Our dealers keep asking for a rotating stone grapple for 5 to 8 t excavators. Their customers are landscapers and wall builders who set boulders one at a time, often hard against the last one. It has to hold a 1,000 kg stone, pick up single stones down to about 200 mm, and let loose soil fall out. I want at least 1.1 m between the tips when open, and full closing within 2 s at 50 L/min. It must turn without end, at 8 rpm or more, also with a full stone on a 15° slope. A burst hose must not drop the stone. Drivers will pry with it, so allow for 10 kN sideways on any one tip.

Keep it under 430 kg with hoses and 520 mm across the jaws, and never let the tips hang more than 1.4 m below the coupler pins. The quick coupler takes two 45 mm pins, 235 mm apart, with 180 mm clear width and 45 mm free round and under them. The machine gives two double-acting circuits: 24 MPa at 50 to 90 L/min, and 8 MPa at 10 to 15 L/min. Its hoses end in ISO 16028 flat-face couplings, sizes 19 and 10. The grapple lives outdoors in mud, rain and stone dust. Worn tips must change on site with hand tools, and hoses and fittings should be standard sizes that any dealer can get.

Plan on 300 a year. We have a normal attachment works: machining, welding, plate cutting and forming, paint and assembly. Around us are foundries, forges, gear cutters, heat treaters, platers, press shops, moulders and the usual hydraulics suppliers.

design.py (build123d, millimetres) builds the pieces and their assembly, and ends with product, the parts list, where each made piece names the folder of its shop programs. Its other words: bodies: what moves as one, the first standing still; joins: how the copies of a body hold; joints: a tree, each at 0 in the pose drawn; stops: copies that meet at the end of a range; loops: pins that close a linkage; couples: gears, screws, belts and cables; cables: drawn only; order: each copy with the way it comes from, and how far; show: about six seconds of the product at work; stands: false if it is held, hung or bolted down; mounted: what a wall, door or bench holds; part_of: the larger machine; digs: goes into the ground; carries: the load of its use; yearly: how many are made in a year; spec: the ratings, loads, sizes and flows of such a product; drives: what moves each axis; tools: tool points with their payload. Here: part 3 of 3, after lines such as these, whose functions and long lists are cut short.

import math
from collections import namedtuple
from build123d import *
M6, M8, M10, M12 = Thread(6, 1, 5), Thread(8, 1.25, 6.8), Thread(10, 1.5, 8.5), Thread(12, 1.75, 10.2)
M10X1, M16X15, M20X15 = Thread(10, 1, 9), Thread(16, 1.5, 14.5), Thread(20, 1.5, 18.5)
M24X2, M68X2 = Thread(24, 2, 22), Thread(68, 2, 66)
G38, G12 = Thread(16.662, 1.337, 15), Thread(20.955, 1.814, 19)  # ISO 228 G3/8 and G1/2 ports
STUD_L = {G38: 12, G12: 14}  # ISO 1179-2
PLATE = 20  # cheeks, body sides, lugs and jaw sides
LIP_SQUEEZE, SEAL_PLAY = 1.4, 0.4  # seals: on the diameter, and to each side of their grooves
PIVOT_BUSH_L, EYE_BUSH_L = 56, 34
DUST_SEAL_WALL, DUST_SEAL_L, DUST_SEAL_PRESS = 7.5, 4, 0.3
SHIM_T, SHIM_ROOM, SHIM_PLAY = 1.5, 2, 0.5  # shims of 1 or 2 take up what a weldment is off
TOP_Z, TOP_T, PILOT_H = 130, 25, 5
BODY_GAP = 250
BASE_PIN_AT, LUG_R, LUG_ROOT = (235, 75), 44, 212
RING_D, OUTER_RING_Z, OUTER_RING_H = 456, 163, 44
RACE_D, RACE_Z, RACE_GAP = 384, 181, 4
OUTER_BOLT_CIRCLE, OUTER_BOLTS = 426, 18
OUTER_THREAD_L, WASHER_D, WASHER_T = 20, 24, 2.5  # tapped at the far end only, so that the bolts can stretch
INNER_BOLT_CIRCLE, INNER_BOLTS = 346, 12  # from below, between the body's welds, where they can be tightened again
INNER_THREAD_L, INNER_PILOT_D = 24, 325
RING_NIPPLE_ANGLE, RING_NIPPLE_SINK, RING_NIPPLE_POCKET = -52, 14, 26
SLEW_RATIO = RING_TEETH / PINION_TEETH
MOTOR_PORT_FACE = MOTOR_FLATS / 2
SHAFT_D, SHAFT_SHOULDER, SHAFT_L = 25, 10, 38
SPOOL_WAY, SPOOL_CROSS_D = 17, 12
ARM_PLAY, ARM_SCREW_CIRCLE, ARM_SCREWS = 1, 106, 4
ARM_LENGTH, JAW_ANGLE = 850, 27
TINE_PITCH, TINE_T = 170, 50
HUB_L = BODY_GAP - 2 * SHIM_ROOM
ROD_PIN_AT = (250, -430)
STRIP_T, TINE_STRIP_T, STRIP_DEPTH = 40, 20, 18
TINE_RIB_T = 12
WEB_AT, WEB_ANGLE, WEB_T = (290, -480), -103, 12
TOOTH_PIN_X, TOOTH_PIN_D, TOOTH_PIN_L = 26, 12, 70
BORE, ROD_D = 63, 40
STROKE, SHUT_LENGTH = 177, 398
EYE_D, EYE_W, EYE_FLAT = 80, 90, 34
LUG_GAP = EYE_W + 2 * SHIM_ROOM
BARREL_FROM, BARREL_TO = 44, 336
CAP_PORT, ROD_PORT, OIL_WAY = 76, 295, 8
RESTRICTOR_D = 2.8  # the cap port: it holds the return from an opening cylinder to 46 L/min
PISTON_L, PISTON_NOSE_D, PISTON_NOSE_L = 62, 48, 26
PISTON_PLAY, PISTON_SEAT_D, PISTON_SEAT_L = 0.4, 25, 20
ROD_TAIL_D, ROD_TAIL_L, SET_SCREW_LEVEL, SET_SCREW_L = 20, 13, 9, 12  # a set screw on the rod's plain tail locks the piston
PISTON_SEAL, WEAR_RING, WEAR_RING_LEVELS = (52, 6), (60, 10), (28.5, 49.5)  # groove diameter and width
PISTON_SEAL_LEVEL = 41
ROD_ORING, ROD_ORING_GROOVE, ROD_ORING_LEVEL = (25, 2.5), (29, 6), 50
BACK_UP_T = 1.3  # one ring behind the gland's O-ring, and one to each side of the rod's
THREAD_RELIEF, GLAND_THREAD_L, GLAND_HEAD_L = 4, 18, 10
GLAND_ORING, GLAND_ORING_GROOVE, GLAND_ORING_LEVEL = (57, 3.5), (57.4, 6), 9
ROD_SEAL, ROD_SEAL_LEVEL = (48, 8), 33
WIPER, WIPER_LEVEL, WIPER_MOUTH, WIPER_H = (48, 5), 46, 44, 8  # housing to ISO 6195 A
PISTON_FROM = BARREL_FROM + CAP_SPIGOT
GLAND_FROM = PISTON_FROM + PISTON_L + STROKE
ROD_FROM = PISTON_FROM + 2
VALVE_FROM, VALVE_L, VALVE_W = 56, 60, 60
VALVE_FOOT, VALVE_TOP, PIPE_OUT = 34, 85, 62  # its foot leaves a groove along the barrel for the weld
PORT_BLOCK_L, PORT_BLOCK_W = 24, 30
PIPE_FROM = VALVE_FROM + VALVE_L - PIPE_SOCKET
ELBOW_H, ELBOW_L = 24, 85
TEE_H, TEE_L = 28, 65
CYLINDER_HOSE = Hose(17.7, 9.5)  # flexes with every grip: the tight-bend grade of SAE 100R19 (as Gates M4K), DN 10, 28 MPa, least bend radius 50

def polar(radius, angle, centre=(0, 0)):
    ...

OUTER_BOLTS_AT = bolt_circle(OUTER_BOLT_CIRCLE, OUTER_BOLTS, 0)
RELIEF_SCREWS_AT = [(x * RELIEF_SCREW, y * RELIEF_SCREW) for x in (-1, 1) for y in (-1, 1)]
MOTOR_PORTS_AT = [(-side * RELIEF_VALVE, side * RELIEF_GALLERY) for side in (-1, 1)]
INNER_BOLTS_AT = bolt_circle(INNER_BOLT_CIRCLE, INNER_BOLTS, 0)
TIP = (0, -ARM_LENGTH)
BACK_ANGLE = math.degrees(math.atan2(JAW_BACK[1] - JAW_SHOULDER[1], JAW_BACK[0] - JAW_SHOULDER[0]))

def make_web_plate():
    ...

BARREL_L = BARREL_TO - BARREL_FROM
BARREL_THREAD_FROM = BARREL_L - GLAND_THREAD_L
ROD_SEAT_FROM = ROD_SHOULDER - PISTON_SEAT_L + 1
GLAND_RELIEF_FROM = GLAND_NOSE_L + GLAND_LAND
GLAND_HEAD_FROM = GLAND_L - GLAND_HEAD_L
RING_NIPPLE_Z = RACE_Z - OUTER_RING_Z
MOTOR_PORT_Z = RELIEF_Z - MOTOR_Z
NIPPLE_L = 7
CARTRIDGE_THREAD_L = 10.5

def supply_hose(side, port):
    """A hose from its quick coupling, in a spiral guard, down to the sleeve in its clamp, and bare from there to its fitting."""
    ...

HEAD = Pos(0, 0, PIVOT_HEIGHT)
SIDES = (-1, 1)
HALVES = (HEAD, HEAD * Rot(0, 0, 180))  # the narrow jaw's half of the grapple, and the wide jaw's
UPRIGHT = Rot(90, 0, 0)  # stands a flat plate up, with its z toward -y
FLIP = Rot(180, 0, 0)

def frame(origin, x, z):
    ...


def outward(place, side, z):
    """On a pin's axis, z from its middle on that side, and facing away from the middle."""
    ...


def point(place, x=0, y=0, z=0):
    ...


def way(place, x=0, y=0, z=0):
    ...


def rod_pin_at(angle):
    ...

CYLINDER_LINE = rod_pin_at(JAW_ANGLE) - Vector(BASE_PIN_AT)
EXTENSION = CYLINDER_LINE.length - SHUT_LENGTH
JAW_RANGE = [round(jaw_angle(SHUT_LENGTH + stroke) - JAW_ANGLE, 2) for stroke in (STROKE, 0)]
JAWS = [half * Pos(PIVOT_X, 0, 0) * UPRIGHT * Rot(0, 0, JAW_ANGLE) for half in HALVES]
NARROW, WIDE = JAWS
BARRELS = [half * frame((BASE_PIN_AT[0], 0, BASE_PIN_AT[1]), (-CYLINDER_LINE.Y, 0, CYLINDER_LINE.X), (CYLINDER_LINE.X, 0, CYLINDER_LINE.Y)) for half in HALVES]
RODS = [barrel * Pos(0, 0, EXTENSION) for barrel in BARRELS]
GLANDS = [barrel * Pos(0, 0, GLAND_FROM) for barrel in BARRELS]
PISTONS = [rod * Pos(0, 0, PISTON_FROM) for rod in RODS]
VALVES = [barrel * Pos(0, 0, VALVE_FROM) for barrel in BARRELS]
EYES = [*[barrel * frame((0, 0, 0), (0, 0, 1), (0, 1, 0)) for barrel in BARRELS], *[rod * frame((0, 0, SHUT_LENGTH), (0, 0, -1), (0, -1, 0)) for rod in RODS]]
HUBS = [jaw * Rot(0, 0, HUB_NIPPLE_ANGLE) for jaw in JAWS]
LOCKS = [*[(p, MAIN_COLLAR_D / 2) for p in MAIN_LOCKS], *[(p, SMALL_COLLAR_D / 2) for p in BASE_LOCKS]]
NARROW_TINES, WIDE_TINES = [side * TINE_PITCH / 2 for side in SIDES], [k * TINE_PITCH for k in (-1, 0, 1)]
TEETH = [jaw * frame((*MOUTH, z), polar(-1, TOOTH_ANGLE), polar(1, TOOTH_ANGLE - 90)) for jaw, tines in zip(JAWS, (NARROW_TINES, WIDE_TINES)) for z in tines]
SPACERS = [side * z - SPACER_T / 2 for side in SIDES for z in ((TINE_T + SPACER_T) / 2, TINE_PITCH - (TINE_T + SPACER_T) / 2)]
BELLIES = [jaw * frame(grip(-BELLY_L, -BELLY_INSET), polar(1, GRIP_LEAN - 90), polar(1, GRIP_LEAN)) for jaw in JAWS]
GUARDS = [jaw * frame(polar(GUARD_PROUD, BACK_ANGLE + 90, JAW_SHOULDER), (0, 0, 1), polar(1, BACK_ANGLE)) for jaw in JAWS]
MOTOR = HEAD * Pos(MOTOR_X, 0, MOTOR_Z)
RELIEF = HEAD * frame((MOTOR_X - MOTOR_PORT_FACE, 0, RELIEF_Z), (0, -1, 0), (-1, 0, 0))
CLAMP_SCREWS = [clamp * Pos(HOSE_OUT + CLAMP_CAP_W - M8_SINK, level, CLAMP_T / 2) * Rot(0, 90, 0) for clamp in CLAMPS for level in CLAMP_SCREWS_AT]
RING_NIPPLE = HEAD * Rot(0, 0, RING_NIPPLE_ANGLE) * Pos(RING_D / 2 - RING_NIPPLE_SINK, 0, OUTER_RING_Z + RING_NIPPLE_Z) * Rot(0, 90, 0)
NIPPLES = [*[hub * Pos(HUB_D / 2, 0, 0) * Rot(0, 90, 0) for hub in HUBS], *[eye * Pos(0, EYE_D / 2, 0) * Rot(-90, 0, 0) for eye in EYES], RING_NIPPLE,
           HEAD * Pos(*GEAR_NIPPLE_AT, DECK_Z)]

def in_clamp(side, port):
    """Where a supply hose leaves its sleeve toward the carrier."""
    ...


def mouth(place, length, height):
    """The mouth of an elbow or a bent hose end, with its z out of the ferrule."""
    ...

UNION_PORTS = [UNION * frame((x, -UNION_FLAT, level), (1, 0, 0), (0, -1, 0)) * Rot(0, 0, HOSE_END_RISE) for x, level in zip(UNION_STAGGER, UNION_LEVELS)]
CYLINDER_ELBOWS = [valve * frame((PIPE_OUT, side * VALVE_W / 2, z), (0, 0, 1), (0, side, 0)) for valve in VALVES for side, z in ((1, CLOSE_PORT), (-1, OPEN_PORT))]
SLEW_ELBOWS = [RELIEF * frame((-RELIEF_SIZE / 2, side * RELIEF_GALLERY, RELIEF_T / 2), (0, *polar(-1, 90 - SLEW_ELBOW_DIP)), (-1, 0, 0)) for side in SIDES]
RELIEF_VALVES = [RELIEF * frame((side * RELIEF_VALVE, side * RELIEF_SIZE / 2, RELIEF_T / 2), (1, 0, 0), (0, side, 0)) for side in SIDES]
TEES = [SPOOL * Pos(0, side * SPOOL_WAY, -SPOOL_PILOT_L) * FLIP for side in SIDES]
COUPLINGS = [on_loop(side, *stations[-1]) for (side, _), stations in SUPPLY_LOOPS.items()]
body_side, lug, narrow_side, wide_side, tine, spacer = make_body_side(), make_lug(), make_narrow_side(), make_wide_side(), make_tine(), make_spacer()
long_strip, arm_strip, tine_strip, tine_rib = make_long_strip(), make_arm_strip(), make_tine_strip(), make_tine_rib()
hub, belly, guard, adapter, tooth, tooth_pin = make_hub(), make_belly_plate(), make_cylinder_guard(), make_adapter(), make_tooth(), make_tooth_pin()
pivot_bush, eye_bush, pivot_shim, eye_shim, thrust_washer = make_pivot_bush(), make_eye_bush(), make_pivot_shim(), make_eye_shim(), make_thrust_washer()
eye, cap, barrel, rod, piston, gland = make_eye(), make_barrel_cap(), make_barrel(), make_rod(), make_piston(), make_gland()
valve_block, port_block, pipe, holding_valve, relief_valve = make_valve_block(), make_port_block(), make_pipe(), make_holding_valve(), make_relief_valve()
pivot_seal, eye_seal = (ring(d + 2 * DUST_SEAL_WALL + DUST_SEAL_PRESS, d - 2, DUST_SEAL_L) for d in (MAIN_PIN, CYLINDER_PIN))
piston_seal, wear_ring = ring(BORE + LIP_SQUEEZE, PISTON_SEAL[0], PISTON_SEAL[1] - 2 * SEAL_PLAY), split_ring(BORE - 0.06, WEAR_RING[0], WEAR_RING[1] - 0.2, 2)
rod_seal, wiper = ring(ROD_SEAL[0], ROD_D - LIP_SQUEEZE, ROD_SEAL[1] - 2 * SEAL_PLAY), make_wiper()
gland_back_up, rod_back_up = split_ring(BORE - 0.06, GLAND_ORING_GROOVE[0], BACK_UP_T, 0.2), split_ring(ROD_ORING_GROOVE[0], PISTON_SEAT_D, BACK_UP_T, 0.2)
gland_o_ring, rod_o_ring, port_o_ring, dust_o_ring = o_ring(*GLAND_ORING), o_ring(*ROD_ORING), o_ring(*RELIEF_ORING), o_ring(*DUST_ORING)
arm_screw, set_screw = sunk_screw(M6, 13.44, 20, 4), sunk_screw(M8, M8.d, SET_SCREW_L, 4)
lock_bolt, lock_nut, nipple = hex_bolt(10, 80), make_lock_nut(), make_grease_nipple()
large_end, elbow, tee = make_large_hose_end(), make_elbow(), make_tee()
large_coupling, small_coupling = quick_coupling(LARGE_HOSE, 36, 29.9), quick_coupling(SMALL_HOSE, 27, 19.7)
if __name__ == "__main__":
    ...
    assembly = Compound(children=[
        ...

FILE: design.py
        NARROW * frame(WEB_AT, polar(1, WEB_ANGLE), polar(1, WEB_ANGLE + 90)) * make_web_plate(),  # Web plate-1
        *[WIDE * Pos(0, 0, z - PLATE / 2) * wide_side for z in NARROW_TINES],  # Wide side
        *[WIDE * Pos(0, 0, z - STRIP_T / 2) * arm_strip for z in NARROW_TINES],  # Arm strip
        *[WIDE * Pos(0, 0, z) * spacer for z in SPACERS],  # Spacer
        *[WIDE * Pos(0, 0, z - TINE_T / 2) * tine for z in WIDE_TINES],  # Tine
        *[WIDE * Pos(0, 0, z - TINE_STRIP_T / 2) * tine_strip for z in WIDE_TINES],  # Tine strip
        *[WIDE * Pos(0, 0, z + side * (TINE_T + TINE_RIB_T) / 2 - TINE_RIB_T / 2) * tine_rib for z in WIDE_TINES for side in SIDES],  # Tine rib
        *[place * hub for place in HUBS],  # Hub
        *[place * belly for place in BELLIES],  # Belly plate
        *[place * guard for place in GUARDS],  # Cylinder guard
        *[place * adapter for place in TEETH],  # Adapter
        *[place * tooth for place in TEETH],  # Tooth
        *[place * Pos(TOOTH_PIN_X, 0, 0) * UPRIGHT * tooth_pin for place in TEETH],  # Tooth pin
        *[outward(p, side, HUB_L / 2 - DUST_SEAL_L - PIVOT_BUSH_L) * pivot_bush for p in HUBS for side in SIDES],  # Pivot bush
        *[outward(p, side, HUB_L / 2 - DUST_SEAL_L) * pivot_seal for p in HUBS for side in SIDES],  # Pivot seal
        *[outward(p, side, BODY_GAP / 2 - SHIM_T) * pivot_shim for p in HUBS for side in SIDES],  # Pivot shim
        *[place * eye for place in EYES],  # Eye
        *[outward(p, side, EYE_W / 2 - DUST_SEAL_L - EYE_BUSH_L) * eye_bush for p in EYES for side in SIDES],  # Eye bush
        *[outward(p, side, EYE_W / 2 - DUST_SEAL_L) * eye_seal for p in EYES for side in SIDES],  # Eye seal
        *[outward(p, side, LUG_GAP / 2 - SHIM_T) * eye_shim for p in EYES for side in SIDES],  # Eye shim
        *[place * Pos(0, 0, EYE_FLAT) * cap for place in BARRELS],  # Barrel cap
        *[place * Pos(0, 0, BARREL_FROM) * barrel for place in BARRELS],  # Barrel
        *[place * valve_block for place in VALVES],  # Valve block
        *[place * Pos(PIPE_OUT, 0, 0) * FLIP * holding_valve for place in VALVES],  # Holding valve
        *[place * Pos(PIPE_OUT, 0, PIPE_FROM) * pipe for place in BARRELS],  # Pipe
        *[place * Pos(0, 0, ROD_PORT - PORT_BLOCK_L / 2) * port_block for place in BARRELS],  # Port block
        *[place * gland for place in GLANDS],  # Gland
        *[place * Pos(0, 0, GLAND_ORING_LEVEL + (GLAND_ORING_GROOVE[1] - BACK_UP_T) / 2) * gland_o_ring for place in GLANDS],  # Gland O-ring
        *[place * Pos(0, 0, GLAND_ORING_LEVEL + GLAND_ORING_GROOVE[1] - BACK_UP_T) * gland_back_up for place in GLANDS],  # Gland back-up ring
        *[place * Pos(0, 0, ROD_SEAL_LEVEL + SEAL_PLAY) * rod_seal for place in GLANDS],  # Rod seal
        *[place * Pos(0, 0, WIPER_LEVEL) * wiper for place in GLANDS],  # Wiper
        *[place * Pos(0, 0, ROD_FROM) * rod for place in RODS],  # Rod
        *[place * piston for place in PISTONS],  # Piston
        *[place * Pos(0, 0, ROD_ORING_LEVEL + ROD_ORING_GROOVE[1] / 2) * rod_o_ring for place in PISTONS],  # Rod O-ring
        *[place * Pos(0, 0, ROD_ORING_LEVEL + z) * rod_back_up for place in PISTONS for z in (0, ROD_ORING_GROOVE[1] - BACK_UP_T)],  # Rod back-up ring
        *[place * Pos(ROD_TAIL_D / 2 + SET_SCREW_L, 0, SET_SCREW_LEVEL) * Rot(0, 90, 0) * set_screw for place in PISTONS],  # Set screw
        *[place * Pos(0, 0, PISTON_SEAL_LEVEL + SEAL_PLAY) * piston_seal for place in PISTONS],  # Piston seal
        *[place * Pos(0, 0, level) * wear_ring for place in PISTONS for level in WEAR_RING_LEVELS],  # Wear ring
        *[place * nipple for place in NIPPLES],  # Grease nipple
        *[place * large_end for place in UNION_PORTS],  # Large hose end
        *[place * elbow for place in CYLINDER_ELBOWS + SLEW_ELBOWS],  # Elbow
        *[place * tee for place in TEES],  # Tee
        in_clamp(-1, 1) * supply_hose(-1, 1),  # Opening hose-1
        in_clamp(-1, 0) * supply_hose(-1, 0),  # Closing hose-1
        in_clamp(1, 1) * supply_hose(1, 1),  # Left slew hose-1
        in_clamp(1, 0) * supply_hose(1, 0),  # Right slew hose-1
        *[place * large_coupling for place in COUPLINGS[:2]],  # Large coupling
        *[place * small_coupling for place in COUPLINGS[2:]],  # Small coupling
    ])


# ---------------------------------------------------------------- the product

S355, S235, WEAR = "structural steel S355", "mild steel S235", "wear steel 450 HB"
ALLOY, CASE, IRON = "alloy steel 42CrMo4", "case-hardening steel 16MnCr5", "ductile iron"
PAINT, ZINC = "#45464f paint", "zinc steel"
SLEWING_RING = "four-point ball slewing bearing 456 x 57, internal gear module 5, 61 teeth"
SLEW_MOTOR = "orbital hydraulic motor 200 cm3, 14 MPa, SAE A flange, keyed shaft 25, manifold ports"
UP, DOWN, NEAR, FAR, FRONT, REAR = [0, 0, 1], [0, 0, -1], [0, -1, 0], [0, 1, 0], [-1, 0, 0], [1, 0, 0]


def made(material, finish, *names):
    return {name: {"folder": name.lower().replace(" ", "_"), "material": material, "finish": finish} for name in names}


def thread(size, male, start, end):
    return {"male": male, "d": size.d, "pitch": size.pitch, "from": list(start), "to": list(end)}


def fitting(name, size, length=None):
    return {"bought": name, "material": "steel", "finish": ZINC, "threads": [thread(size, True, (0, 0, 0), (0, 0, -(length or STUD_L[size])))]}


def seal(name, material="TPU"):
    return {"bought": name, "material": material, "finish": "black rubber"}


def back_up(size):
    return {"bought": f"back-up ring {size}, scarf cut", "material": "PTFE", "finish": "white plastic", "flexible": True}


def copies(name, *numbers):
    return [f"{name}-{n}" for n in numbers]


def all_of(name, count):
    return copies(name, *range(1, count + 1))


def pair(name, k):
    """The k-th two copies of a piece."""
    return copies(name, 2 * k - 1, 2 * k)


def joined(how, one, *others):
    return [[other, one, how] for other in others]


def put(names, direction=None, travel=60):
    names = [names] if isinstance(names, str) else names
    return {"put": names, "from": direction, "travel": travel} if direction else {"put": names}


def from_both_sides(names, place, travel, first=-1):
    return [put(name, way(place, z=side), travel) for name, side in zip(names, (first, -first))]


def screw_in(names, places, travel=20):
    return [put(name, way(place, z=1), travel) for name, place in zip(names, places)]


SUPPLY = {"Opening hose": ("Large hose end-2", "Large coupling-1"), "Closing hose": ("Large hose end-1", "Large coupling-2"),
          "Left slew hose": ("Elbow-6", "Small coupling-1"), "Right slew hose": ("Elbow-5", "Small coupling-2")}

PIECES = {
    **made(S355, PAINT, "Flange", "Cheek", "Rear plate", "Gusset", "Clamp post", "Clamp cap", "Main collar", "Small collar", "Rod collar",
           "Top plate", "Body rib", "Lug", "Lug rib", "Lug strut", "Hub", "Belly plate", "Spacer",
           "Eye", "Barrel cap", "Barrel", "Valve block", "Port block"),
    **made(S235, PAINT, "Motor guard", "Cylinder guard", "Badge plate", "Pipe"),
    **made(WEAR, PAINT, "Body side", "Narrow side", "Wide side", "Tine", "Tine rib", "Doubler", "Web plate", "Long strip", "Arm strip", "Tine strip"),
    **made(ALLOY, PAINT, "Adapter"),
    **made(ALLOY, "#55504f paint", "Tooth"),
    **made(ALLOY, ZINC, "Mounting pin", "Pivot pin", "Base pin", "Rod pin"),  # from quenched and tempered bar; the mounting pins are hardened and tempered to a yield of 950 MPa
    **made(CASE, "blackened steel", "Pivot bush", "Eye bush", "Pinion"),
    **made(S355, ZINC, "Pinion washer", "Torque arm", "Pivot shim", "Eye shim"),
    **made(S355, "blackened steel", "Relief block"),
    **made(ALLOY, "chrome", "Rod"),  # from quenched and tempered bar; the piston is tightened onto it to 600 N m
    **made("steel C45", "chrome", "Union spool"),
    **made("steel C45", "blackened steel", "Piston"),
    **made("steel C45", ZINC, "Bolt sleeve"),
    **made(IRON, "blackened steel", "Union housing", "Gland"),
    **made("phosphor bronze", "bronze", "Thrust washer"),
    "Outer ring": {"bought": SLEWING_RING, "material": "steel", "finish": "#85838a paint", "grams": 14000, "threads": [
        *[thread(M12, False, (*at, OUTER_THREAD_L), (*at, 0)) for at in OUTER_BOLTS_AT],
        thread(M10X1, False, *[(*polar(RING_D / 2 - RING_NIPPLE_SINK - depth, RING_NIPPLE_ANGLE), RING_NIPPLE_Z) for depth in (0, 10)])]},
    "Inner ring": {"bought": SLEWING_RING, "material": "steel", "finish": "blackened steel", "grams": 13100,
                   "threads": [thread(M12, False, (*at, 0), (*at, INNER_THREAD_L)) for at in INNER_BOLTS_AT]},
    "Ball row": {"bought": SLEWING_RING, "material": "steel", "finish": "steel", "grams": 940},
    "Ring seal": seal(SLEWING_RING, "rubber NBR"),
    "Motor case": {"bought": SLEW_MOTOR, "material": "cast iron", "finish": "black paint", "grams": 7600, "threads": [
        thread(M8, False, *[(depth - MOTOR_PORT_FACE, y, MOTOR_PORT_Z + z) for depth in (0, 16)]) for y, z in RELIEF_SCREWS_AT]},
    "Motor shaft": {"bought": SLEW_MOTOR, "material": "steel", "finish": "steel", "grams": 570,
                    "threads": [thread(M8, False, *[(0, 0, depth - SHAFT_SHOULDER - SHAFT_L) for depth in (0, 20)])]},
    "Key": {"bought": "parallel key DIN 6885 A 8 x 7 x 32", "material": "steel", "finish": "steel"},
    "Circlip": {"bought": "circlip DIN 471 70 x 2.5", "material": "spring steel", "finish": "blackened steel", "flexible": True},
    "Motor gasket": {"bought": "fibre gasket 0.5 for an SAE A two-bolt flange", "material": "card", "finish": "#3c5a46 paint"},
    # Cap screws are of class 12.9, the pins' cross bolts of class 8.8; the ring's bolts are of class 10.9, on washers of 300 HV, and are tightened to 110 N m
    "Outer ring bolt": {"bought": "ISO4017 M12x60"},
    "Ring washer": {"bought": "ISO7089 M12"},
    "Inner ring bolt": {"bought": "ISO4017 M12x55"},
    "Motor bolt": {"bought": "ISO4762 M12x35"},
    "Pinion screw": {"bought": "ISO4762 M8x20"},
    "Arm screw": {"bought": "ISO10642 M6x20"},
    "Clamp screw": {"bought": "ISO4762 M8x25"},
    "Set screw": {"bought": "ISO4026 M8x12"},
    "Spool screw": {"bought": "ISO4762 M8x30"},
    "Relief screw": {"bought": "ISO4762 M8x60"},
    "Lock bolt": {"bought": "ISO4017 M10x80"},
    "Lock nut": {"bought": "ISO7040 M10"},
    "Lock screw": {"bought": "ISO4762 M10x70"},
    "Lock washer": {"bought": "wedge-locking washer pair DIN 25201 M8", "material": "steel", "finish": ZINC},
    "Tooth pin": {"bought": "slotted spring pin ISO 8752 12 x 70", "material": "spring steel", "finish": "blackened steel"},
    "Gland O-ring": {"bought": "ORING 57x3.5", "material": "rubber NBR"},
    "Rod O-ring": {"bought": "ORING 25x2.5", "material": "rubber NBR"},
    "Gland back-up ring": back_up("57.4 x 63 x 1.3"),
    "Rod back-up ring": back_up("25 x 29 x 1.3"),
    "Port O-ring": {"bought": "ORING 14x2.5", "material": "rubber NBR"},
    "Dust O-ring": {"bought": "ORING 69.5x1.5", "material": "rubber NBR"},
    "Piston seal": seal("piston seal 63 x 52 x 5, polyurethane, 40 MPa"),
    "Rod seal": seal("rod seal 40 x 48 x 7, polyurethane, 40 MPa"),
    "Wiper": seal("rod wiper 40 x 48 x 5 / 8, polyurethane"),
    "Union seal": seal("rotary seal 70 x 78 x 4, polyurethane, 30 MPa"),
    "V-ring": seal("V-ring V-80A", "rubber NBR"),
    "Pivot seal": seal("pin dust seal 45 x 60 x 4, polyurethane"),
    "Eye seal": seal("pin dust seal 40 x 55 x 4, polyurethane"),
    "Wear ring": {"bought": "split piston guide ring 63 x 60 x 9.8", "material": "acetal (POM)", "finish": "white plastic", "flexible": True},
    "Holding valve": fitting("counterbalance valve cartridge M20 x 1.5, vented, pilot 3 : 1, relief set to 30 MPa, 60 L/min", M20X15, CARTRIDGE_THREAD_L),
    "Relief valve": fitting("relief valve cartridge M16 x 1.5, set to 8 MPa, 20 L/min", M16X15, CARTRIDGE_THREAD_L),
    "Grease nipple": fitting("grease nipple DIN 71412 A M10 x 1", M10X1, NIPPLE_L),
    # Each stud turns in its fitting, so it screws in while the fitting stands still. Its captive seal ring and the hose nuts are drawn as one with it
    "Large hose end": fitting("crimped hose end, bent 90 degrees with a long drop, swivel male G1/2", G12),
    "Elbow": fitting("swivel male elbow G3/8 with crimped hose end", G38),
    "Tee": fitting("swivel male branch tee G1/2 with two crimped hose ends", G12),
    **{name: {"bought": f"compact hydraulic hose SAE 100R19, {size}, 28 MPa, with a spiral guard and a clamp sleeve, cut to length", "material": "rubber NBR", "finish": "#202024 rubber"}
       for name, size in zip(SUPPLY, 2 * ["DN 12"] + 2 * ["DN 10"])},
    "Large coupling": {"bought": "flat-face quick coupling plug ISO 16028 size 19, 100 L/min, with hose tail", "material": "steel", "finish": ZINC},
    "Small coupling": {"bought": "flat-face quick coupling plug ISO 16028 size 10, with hose tail", "material": "steel", "finish": ZINC},
}
PIECES["Barrel"]["threads"] = [thread(M68X2, False, (0, 0, BARREL_L), (0, 0, BARREL_THREAD_FROM))]
PIECES["Gland"]["threads"] = [thread(M68X2, True, (0, 0, GLAND_RELIEF_FROM + THREAD_RELIEF), (0, 0, GLAND_HEAD_FROM - THREAD_RELIEF))]
PIECES["Rod"]["threads"] = [thread(M24X2, True, (0, 0, ROD_TAIL_L), (0, 0, ROD_SEAT_FROM - THREAD_RELIEF))]
PIECES["Piston"]["threads"] = [thread(M24X2, False, (0, 0, 0), (0, 0, PISTON_L - PISTON_SEAT_L))]

JAW_NAMES = {1: "narrow", 2: "wide"}
JAW_SIDES = {1: all_of("Narrow side", 2), 2: all_of("Wide side", 2)}
JAW_STRIPS = {1: all_of("Long strip", 2), 2: all_of("Arm strip", 2)}
JAW_TEETH = {1: (1, 2), 2: (3, 4, 5)}
ROD_COLLARS = {1: copies("Rod collar", 2, 1), 2: copies("Rod collar", 3, 4)}  # in the order of the jaw's sides

BODIES = {
    "bracket": [],
    "pinion": ["Motor shaft-1", "Key-1", "Pinion-1", "Pinion washer-1", "Lock washer-1", "Pinion screw-1"],
    "head": ["Top plate-1", "Body rib-1", "Inner ring-1", "Union spool-1", "Circlip-1", "V-ring-1", *all_of("Body side", 2), *all_of("Lug", 2),
             *all_of("Lug rib", 4), *all_of("Lug strut", 2), *copies("Main collar", 5, 6, 7, 8), *all_of("Small collar", 4),
             *all_of("Inner ring bolt", INNER_BOLTS), *all_of("Bolt sleeve", INNER_BOLTS), *all_of("Spool screw", 4),
             *all_of("Pivot pin", 2), *all_of("Base pin", 2), *all_of("Pivot shim", 4), *all_of("Eye shim", 4), *all_of("Tee", 2),
             *copies("Lock bolt", 3, 4, 5, 6), *copies("Lock nut", 3, 4, 5, 6)],
}
for k, name in JAW_NAMES.items():
    BODIES[f"{name} jaw"] = [
        *JAW_SIDES[k], *JAW_STRIPS[k], *ROD_COLLARS[k], *[f"{piece}-{k}" for piece in ("Hub", "Belly plate", "Cylinder guard", "Rod pin", "Grease nipple")],
        *pair("Pivot bush", k), *pair("Pivot seal", k), *pair("Eye shim", k + 2), f"Lock screw-{k}",
        *[f"{piece}-{n}" for piece in ("Adapter", "Tooth", "Tooth pin") for n in JAW_TEETH[k]]]
    BODIES[f"{name} barrel"] = [
        *[f"{piece}-{k}" for piece in ("Barrel", "Barrel cap", "Eye", "Valve block", "Holding valve", "Pipe", "Port block", "Gland", "Gland O-ring", "Gland back-up ring", "Rod seal", "Wiper")],
        *pair("Eye bush", k), *pair("Eye seal", k), *pair("Elbow", k), f"Grease nipple-{k + 2}"]
    BODIES[f"{name} rod"] = [
        *[f"{piece}-{k}" for piece in ("Rod", "Rod O-ring", "Piston", "Piston seal", "Set screw")], *pair("Wear ring", k), *pair("Rod back-up ring", k),
        f"Eye-{k + 2}", *pair("Eye bush", k + 2), *pair("Eye seal", k + 2), f"Grease nipple-{k + 4}"]
BODIES["narrow jaw"] += ["Web plate-1", *all_of("Doubler", 2)]
BODIES["wide jaw"] += [*all_of("Spacer", 4), *all_of("Tine", 3), *all_of("Tine strip", 3), *all_of("Tine rib", 6)]

# Welds are MAG, with preheat on wear plate and 42CrMo4. Screws without a lock nut or washer, pistons and glands go in with thread locker.
# Beads aren't drawn, nor the bevels on which adapters, doublers, spacers and lugs are welded right through
JOINS = [
    *joined("weld", "Flange-1", *all_of("Cheek", 2), *all_of("Gusset", 2), "Motor guard-1", "Rear plate-1", *all_of("Clamp post", 2)),
    *joined("weld", "Cheek-1", "Motor guard-1", "Rear plate-1", "Gusset-1", "Clamp post-1", "Badge plate-1", *copies("Main collar", 1, 3)),
    *joined("weld", "Cheek-2", "Motor guard-1", "Rear plate-1", "Gusset-2", "Clamp post-2", "Badge plate-2", *copies("Main collar", 2, 4)),
    *joined("weld", "Top plate-1", *all_of("Body side", 2), *all_of("Lug", 2), *all_of("Lug rib", 4)),
    *joined("weld", "Body side-1", "Body rib-1", *copies("Lug rib", 1, 3), *copies("Main collar", 5, 7)),
    *joined("weld", "Body side-2", "Body rib-1", *copies("Lug rib", 2, 4), *copies("Main collar", 6, 8)),
    *joined("weld", "Lug-1", *all_of("Lug strut", 2), *copies("Lug rib", 1, 3), *copies("Small collar", 1, 3)),
    *joined("weld", "Lug-2", *all_of("Lug strut", 2), *copies("Lug rib", 2, 4), *copies("Small collar", 2, 4)),
    *joined("weld", "Web plate-1", *JAW_SIDES[1]),
    *joined("weld", "Tine-2", "Spacer-1", "Spacer-3"),
    *joined("weld", "Wide side-1", "Spacer-1", "Spacer-2"),
    *joined("weld", "Wide side-2", "Spacer-3", "Spacer-4"),
    ["Tine-1", "Spacer-2", "weld"], ["Tine-3", "Spacer-4", "weld"],
    *[join for n in (1, 2, 3) for join in joined("weld", f"Tine-{n}", f"Tine strip-{n}", f"Adapter-{n + 2}", *pair("Tine rib", n))],
    *[join for n in (1, 2, 3) for join in joined("weld", f"Adapter-{n + 2}", *pair("Tine rib", n))],
    *[join for n in (1, 2) for join in joined("weld", f"Adapter-{n}", f"Narrow side-{n}", f"Doubler-{n}")],
    *[[f"Doubler-{n}", f"Narrow side-{n}", "weld"] for n in (1, 2)],
    *[join for n in range(1, 6) for join in joined("press", f"Tooth pin-{n}", f"Adapter-{n}", f"Tooth-{n}")],  # a spring pin, 12.5 when free and drawn as fitted
    *[join for n in range(1, 5) for join in joined("press", f"Eye-{n}", *pair("Eye bush", n), *pair("Eye seal", n))],
    *[join for name, ends in SUPPLY.items() for join in joined("crimp", f"{name}-1", *ends)],
    ["Key-1", "Motor shaft-1", "press"], ["Circlip-1", "Union spool-1", "snap"],
    ["V-ring-1", "Union spool-1", "press"],  # stretched onto the neck by hand
]
for k in JAW_NAMES:
    for plate, strip, boss in zip(JAW_SIDES[k], JAW_STRIPS[k], ROD_COLLARS[k]):
        JOINS += joined("weld", plate, f"Hub-{k}", f"Belly plate-{k}", f"Cylinder guard-{k}", strip, boss)
    JOINS += joined("press", f"Hub-{k}", *pair("Pivot bush", k), *pair("Pivot seal", k))
    JOINS += joined("weld", f"Barrel-{k}", f"Barrel cap-{k}", f"Valve block-{k}", f"Port block-{k}")
    JOINS += joined("weld", f"Pipe-{k}", f"Valve block-{k}", f"Port block-{k}")
    JOINS += [[f"Eye-{k}", f"Barrel cap-{k}", "weld"], [f"Eye-{k + 2}", f"Rod-{k}", "weld"]]

OPEN, SHUT = round(-EXTENSION, 2), round(STROKE - EXTENSION, 2)
SWING_RANGE = [round(math.degrees(math.asin(CYLINDER_LINE.normalized().cross((rod_pin_at(JAW_ANGLE + angle) - Vector(BASE_PIN_AT)).normalized()).Z)), 2) for angle in JAW_RANGE]
JOINTS = [
    {"name": "slew", "type": "hinge", "on": "bracket", "moves": "head", "at": point(HEAD, z=RACE_Z), "axis": UP},
    {"name": "motor", "type": "hinge", "on": "bracket", "moves": "pinion", "at": point(MOTOR), "axis": UP},
]
for (k, name), jaw, place in zip(JAW_NAMES.items(), JAWS, BARRELS):
    JOINTS += [
        {"name": f"{name} swing", "type": "hinge", "on": "head", "moves": f"{name} barrel", "at": point(place), "axis": way(jaw, z=1), "range": SWING_RANGE},
        {"name": f"{name} stroke", "type": "slide", "on": f"{name} barrel", "moves": f"{name} rod", "at": point(place, z=GLAND_FROM), "axis": way(place, z=1), "range": [OPEN, SHUT]},
        {"name": f"{name} jaw", "type": "hinge", "on": "head", "moves": f"{name} jaw", "at": point(jaw), "axis": way(jaw, z=1), "range": JAW_RANGE},
    ]


def bushed_eye(n):
    eye_place = EYES[n - 1]
    return [*from_both_sides(pair("Eye bush", n), eye_place, 45), *from_both_sides(pair("Eye seal", n), eye_place, 10),
            put(f"Grease nipple-{n + 2}", way(eye_place, y=1), 10)]


def cylinder_steps(k):
    place = BARRELS[k - 1]
    along, back, out = way(place, z=1), way(place, z=-1), way(place, x=1)
    return [
        {"group": f"gland {k}", "steps": [put(f"Gland-{k}"), put(f"Rod seal-{k}", along, 25), put(f"Wiper-{k}", along, 10),
                                          put(f"Gland back-up ring-{k}", back, 20), put(f"Gland O-ring-{k}", back, 20)]},
        {"group": f"piston {k}", "steps": [put(f"Piston-{k}"), put(f"Piston seal-{k}", along, 25), put(f"Wear ring-{2 * k - 1}", back, 40), put(f"Wear ring-{2 * k}", along, 15),
                                           put(f"Rod back-up ring-{2 * k - 1}", along, 15), put(f"Rod O-ring-{k}", along, 15), put(f"Rod back-up ring-{2 * k}", along, 15)]},
        {"group": f"rod {k}", "steps": [put(f"Rod-{k}"), put(f"Eye-{k + 2}", along, 20), *bushed_eye(k + 2), put(f"@gland {k}", back, 260),
                                        put(f"@piston {k}", back, 65), put(f"Set screw-{k}", out, 16)]},
        {"group": f"cylinder {k}", "steps": [
            put(f"Barrel-{k}"), put(f"Barrel cap-{k}", back, 20), put(f"Eye-{k}", back, 20), put(f"Valve block-{k}", out, 20), put(f"Pipe-{k}", along, 20),
            put(f"Port block-{k}", along, 60), put(f"Holding valve-{k}", back, 45), *bushed_eye(k), put(f"@rod {k}", along, 260),
            *screw_in(pair("Elbow", k), CYLINDER_ELBOWS[2 * k - 2:])]},
    ]


def jaw_steps(k):
    jaw = JAWS[k - 1]
    outward_way = way(jaw, *polar(1, BACK_ANGLE + 90))
    minus, plus, tipward = way(jaw, z=-1), way(jaw, z=1), way(TEETH[JAW_TEETH[k][0] - 1], x=1)
    between = [put("Doubler-1", plus, 20), put("Web plate-1", plus, 20)] if k == 1 else [put("Spacer-1", plus, 20), put("Tine-2", plus, 20), put("Spacer-3", plus, 20)]
    tines = [put("Doubler-2", minus, 20)] if k == 1 else [
        put("Spacer-2", minus, 20), put("Spacer-4", plus, 20), put("Tine-1", minus, 20), put("Tine-3", plus, 20),
        put(all_of("Tine strip", 3), way(jaw, x=-1), 30), put(copies("Tine rib", 1, 3, 5), minus, 20), put(copies("Tine rib", 2, 4, 6), plus, 20)]
    return {"group": f"{JAW_NAMES[k]} jaw", "steps": [
        put(JAW_SIDES[k][0]), put(f"Hub-{k}", plus, 60), put(ROD_COLLARS[k][0], plus, 20), put(f"Belly plate-{k}", plus, 20), *between,
        put(JAW_SIDES[k][1], plus, 60), {"put": [ROD_COLLARS[k][1]], "path": [list(Vector(minus) * 20), list(Vector(outward_way) * 120)]},
        put(f"Cylinder guard-{k}", outward_way, 50),
        put(JAW_STRIPS[k], way(jaw, x=-1), 30), *tines, put(copies("Adapter", *JAW_TEETH[k]), tipward, 20),
        *from_both_sides(pair("Pivot bush", k), jaw, 65), *from_both_sides(pair("Pivot seal", k), jaw, 10),
        put(f"Grease nipple-{k}", way(HUBS[k - 1], x=1), 10), put(copies("Tooth", *JAW_TEETH[k]), tipward, 70),
        put(copies("Tooth pin", *JAW_TEETH[k]), plus, 80)]}


def lock(n):
    place = LOCKS[n - 1][0]
    return [put(f"Lock bolt-{n}", way(place, x=1), 85), put(f"Lock nut-{n}", way(place, x=-1), 22)]


def hang_jaw(k):
    along, out = way(BARRELS[k - 1], z=1), way(BARRELS[k - 1], x=1)
    past_guard = [list(Vector(way(JAWS[k - 1], *move)) * math.hypot(*move)) for move in ((46, 3), (17, -4), (80, -46))]
    return [put(f"@cylinder {k}", along, 100), put(pair("Eye shim", k), out, 80), put(f"Base pin-{k}", NEAR, 205), *lock(k + 4),
            put(f"@{JAW_NAMES[k]} jaw", along, 450), put(pair("Pivot shim", k), DOWN, 150), put(f"Pivot pin-{k}", NEAR, 360), *lock(k + 2),
            {"put": pair("Eye shim", k + 2), "path": past_guard}, put(f"Rod pin-{k}", NEAR, 195), put(f"Lock screw-{k}", way(JAWS[k - 1], x=1), 120)]


ORDER = [
    {"group": "bracket", "steps": [
        put("Flange-1"), put(all_of("Cheek", 2), UP), put("Rear plate-1", UP, 110), put("Motor guard-1", FRONT, 30), put(all_of("Gusset", 2), UP, 20),
        put(all_of("Clamp post", 2), UP, 20), put([*copies("Main collar", 1, 3), "Badge plate-1"], NEAR, 25),
        put([*copies("Main collar", 2, 4), "Badge plate-2"], FAR, 25)]},
    {"group": "body", "steps": [
        put("Top plate-1"), put(all_of("Lug", 2), DOWN, 20), put(all_of("Lug strut", 2), DOWN, 30), put(copies("Small collar", 1, 3), NEAR, 25),
        put(copies("Small collar", 2, 4), FAR, 25), put(all_of("Lug rib", 4), DOWN, 85), put(all_of("Body side", 2), DOWN, 65), put("Body rib-1", DOWN, 140),
        put(copies("Main collar", 5, 7), NEAR, 25), put(copies("Main collar", 6, 8), FAR, 25)]},
    *[jaw_steps(k) for k in JAW_NAMES],
    *[step for k in JAW_NAMES for step in cylinder_steps(k)],
    {"group": "union", "steps": [put("Union housing-1"), put("Union seal-2", UP, 45), put("Union seal-1", DOWN, 12), put("Union seal-3", UP, 12),
                                 put("Dust O-ring-1", DOWN, 5), put("Dust O-ring-2", UP, 5), put("Torque arm-1", UP, 20), put(all_of("Arm screw", ARM_SCREWS), UP, 22)]},
    {"group": "relief", "steps": [put("Relief block-1"), *screw_in(all_of("Relief valve", 2), RELIEF_VALVES, 50), put(all_of("Port O-ring", 2), REAR, 5),
                                  *screw_in(copies("Elbow", 5, 6), SLEW_ELBOWS, 14)]},
    {"group": "motor", "steps": [put(["Motor case-1", "Motor shaft-1"]), put("Key-1", REAR, 10), put("Pinion-1", DOWN, 40), put("Pinion washer-1", DOWN, 16),
                                 put("Lock washer-1", DOWN, 12), put("Pinion screw-1", DOWN, 32)]},
    *[{"group": name, "steps": [put(f"{name}-1"), put(end, way(UNION_PORTS[0], x=-1), 25), put(plug, way(place, z=1), 25)]}
      for (name, (end, plug)), place in zip(SUPPLY.items(), COUPLINGS[:2])],
    *[{"group": f"ring bolt {n}", "steps": [put(f"Inner ring bolt-{n}"), put(f"Bolt sleeve-{n}", UP, 60)]} for n in range(1, INNER_BOLTS + 1)],
    put("@body"), put("Union spool-1", UP, 30), put(all_of("Spool screw", 4), UP, 32),
    *[{"put": [name], "path": [[0, 0, -15], [360, 0, 0]]} for name in all_of("Tee", 2)],
    put(["Inner ring-1", "Outer ring-1", "Ball row-1", *all_of("Ring seal", 2)], UP, 200), *[put(f"@ring bolt {n}", DOWN, 41) for n in range(1, INNER_BOLTS + 1)],
    put("Grease nipple-7", way(RING_NIPPLE, z=1), 25), put("@bracket", UP, 140),
    put(all_of("Ring washer", OUTER_BOLTS), UP, 10), put(all_of("Outer ring bolt", OUTER_BOLTS), UP, 250), put("Grease nipple-8", UP, 10), put("V-ring-1", UP, 110),
    put("Thrust washer-1", UP, 110), put("@union", UP, 110), put("Thrust washer-2", UP, 20), put("Circlip-1", UP, 15), put("Motor gasket-1", UP, 120),
    put("@motor", UP, 200), put(all_of("Motor bolt", 2), UP, 36), {"put": ["@relief"], "path": [[-2, 0, 0], [0, 0, 150]]}, put(all_of("Relief screw", 4), FRONT, 62),
    *[step for k in JAW_NAMES for step in hang_jaw(k)],
    *[step for n in (1, 2) for step in (put(f"Mounting pin-{n}", NEAR, 290), *lock(n))],
    *[{"put": [f"@{name}"], "path": [[0, -16, 0], [8, 0, 2], [0, -130, 0]]} for name in ("Closing hose", "Opening hose")],
    *[{"put": [f"{name}-1"], "in_place": "threaded"} for name in ("Right slew hose", "Left slew hose")],  # through the far cheek's window
    *screw_in(all_of("Small coupling", 2), COUPLINGS[2:], 25),
    put("Clamp cap-1", NEAR, 20), put("Clamp cap-2", FAR, 20), *screw_in(all_of("Clamp screw", 4), CLAMP_SCREWS, 36),
]


def station(body, place, at, heading):
    return [body, point(place, *at), way(place, *heading)]


def hose(size, *stations):
    return {"d": size.d, "finish": "black rubber", "through": list(stations)}


HOSE_R, HOSE_TURN_Z = 72, 200  # of every bend in the cylinders' hoses
HOSE_BENDS = [(85, 74), (104, 65)]  # where the bend over the lugs' strut begins and how far it turns, and the same for a hose that crosses over that one
HOSE_DRIFT, HOSE_DRIFT_SLOPE = 15, 0.3  # sideways in that bend


def cylinder_hose(k, line):
    """From a tee under the union, in a slack loop down the inner side of the barrel, and round to the valve block on its back."""
    body, half, place, side = f"{JAW_NAMES[k]} barrel", HALVES[k - 1], BARRELS[k - 1], SIDES[1 - line]
    reach, flank = (1, -1)[k - 1], side * (VALVE_W / 2 + ELBOW_H)
    bend_x, bend_angle = HOSE_BENDS[line * (k - 1)]  # on the wide jaw's side the two hoses cross
    bend = [(share, polar(HOSE_R, 90 - share * bend_angle, (bend_x, TOP_Z - TEE_H - HOSE_R)), polar(1, -share * bend_angle)) for share in (0, 0.5, 1)]
    turn = [(polar(HOSE_R, angle, (PIPE_OUT - HOSE_R, HOSE_TURN_Z)), polar(1, angle - 90)) for angle in range(180, -1, -45)]
    return hose(CYLINDER_HOSE, station("head", TEES[line], (reach * TEE_L, 0, TEE_H), (reach, 0, 0)),
                *[station("head", half, (x, -side * (SPOOL_WAY * reach + HOSE_DRIFT * share ** 2), z), (dx, -side * HOSE_DRIFT_SLOPE * share, dz)) for share, (x, z), (dx, dz) in bend],
                *[station(body, place, (x, flank, z), (dx, 0, dz)) for (x, z), (dx, dz) in turn],
                station(body, mouth(CYLINDER_ELBOWS[2 * k - 2 + line], ELBOW_L, ELBOW_H), (0, 0, 0), (0, 0, -1)))


# There are no electrics. The carrier supplies two double-acting oil circuits, and its spring-centred valves and safety lever stop both.
#   Jaws, 24 MPa, 50 to 90 L/min: near hoses, rotary union, tees, holding valves, both cylinders in parallel; the restrictors hold the return to 92 L/min.
#   Slew, 8 MPa, 10 to 15 L/min: far hoses, double relief block, motor.
# The cylinders' hoses are crimped to their ends on the bench and go in with them
HOSES = [cylinder_hose(k, line) for k in JAW_NAMES for line in (0, 1)]


def oil(bar, inlet, outlet, bore):
    return {"of": "hydraulic oil", "bar": bar, "in": inlet, "out": outlet, "bore": bore}


JAW_BAR, HOLDING_BAR, SLEW_BAR, SLEW_TORQUE, STONE_KG = 240, 300, 80, 1100, 1000
PUSH = round(JAW_BAR / 10 * math.pi * BORE ** 2 / 4, -2)
CHAMBERS = [(0, 0, PISTON_FROM + EXTENSION / 2), ((ROD_D + BORE) / 4, 0, GLAND_FROM - 10)]  # behind the piston, and round the rod
FLOWS = [
    *[oil(JAW_BAR, point(UNION_PORTS[line], z=5), point(TEES[line], TEE_L - 5, 0, TEE_H), OIL_WAY) for line in (0, 1)],
    *[oil(JAW_BAR, point(CYLINDER_ELBOWS[2 * k + line], ELBOW_L - 5, 0, ELBOW_H), point(BARRELS[k], *CHAMBERS[line]), bore) for k in (0, 1) for line, bore in enumerate((RESTRICTOR_D, 7))],
    *[oil(SLEW_BAR, point(place, ELBOW_L - 5, 0, ELBOW_H), point(RELIEF, *port, -10), 5) for place, port in zip(SLEW_ELBOWS, MOTOR_PORTS_AT)],
]


def jaws(stroke):
    return {f"{name} stroke": stroke for name in JAW_NAMES.values()}


product = {
    "name": "Rotating stone grapple, 2 x 3 tines, for excavators of 5 to 8 t",
    "yearly": 300,
    "part_of": "excavator",
    "stands": False,
    "mounted": all_of("Mounting pin", 2),  # the carrier's quick coupler grips them, and lifts and tilts the whole grapple
    "digs": all_of("Tooth", 5),
    "pieces": PIECES,
    "bodies": BODIES,
    "joins": JOINS,
    "joints": JOINTS,
    "loops": [{"between": [f"{name} rod", f"{name} jaw"], "at": point(jaw, *ROD_PIN_AT), "axis": way(jaw, z=1)} for name, jaw in zip(JAW_NAMES.values(), JAWS)],
    "couples": [{"follows": "motor", "drive": "slew", "ratio": SLEW_RATIO, "between": ["Pinion-1", "Inner ring-1"]}],
    "stops": [{"joint": f"{name} stroke", "at": at, "between": [f"Piston-{k}", f"{end}-{k}"]} for k, name in JAW_NAMES.items() for at, end in ((OPEN, "Barrel cap"), (SHUT, "Gland"))],
    "drives": [
        # 200 cm3 at 8 MPa and 85% give 216 N m, times 61 / 12; 15 L/min turn the head at 13.5 rpm
        {"joint": "slew", "by": ["Motor case-1", "Motor shaft-1"], "rated": SLEW_TORQUE, "peak": SLEW_TORQUE, "speed": 81},
        # A bore of 63 at 24 MPa pushes 75 kN, 12 to 14.7 kN at the teeth, and pulls 45 kN; 70 L/min close both jaws in a second.
        # The brake is the holding valve, which keeps the grip and lets the jaw yield at 30 MPa, 15 to 18 kN at the teeth; against closing, the carrier's valve holds the jaws
        *[{"joint": f"{name} stroke", "by": [f"Barrel-{k}", f"Piston-{k}"], "rated": PUSH, "peak": PUSH, "speed": 180, "brake": True} for k, name in JAW_NAMES.items()],
    ],
    "tools": [{"on": tooth_name, "at": point(jaw, *TIP, z), "payload_kg": STONE_KG / 2}
              for tooth_name, jaw, z in (("Tooth-1", NARROW, NARROW_TINES[0]), ("Tooth-4", WIDE, 0))],
    "cables": HOSES,
    "order": ORDER,
    "show": [
        {"move": jaws(OPEN), "seconds": 0.5},
        {"move": jaws(35), "seconds": 0.7},
        {"move": {"slew": 180}, "seconds": 2.3},
        {"move": jaws(OPEN), "seconds": 0.6},
        {"move": {**jaws(SHUT), "slew": 270}, "seconds": 1.2},
        {"move": {**jaws(0), "slew": 360}, "seconds": 1.2},
    ],
    "carries": [{"on": all_of("Tooth", 5), "newtons": 10 * STONE_KG}],
    "spec": {
        "grams": 365000,
        "flows": FLOWS,
        "loads": [{"in": "Barrel-1", "bar": HOLDING_BAR}, *[{"in": name, "bar": JAW_BAR} for name in ("Pipe-1", "Union housing-1")], {"joint": "slew", "newton_metres": SLEW_TORQUE}],
        "work": [{"drive": f"{name} stroke", "by": "fluid", "out": f"{name} jaw", "travel": 63, "newtons": 9e6, "rated": PUSH} for name in JAW_NAMES.values()],
        "mates": [["Union housing-1", "G1/2"], ["Relief block-1", "G3/8"]],
    },
}
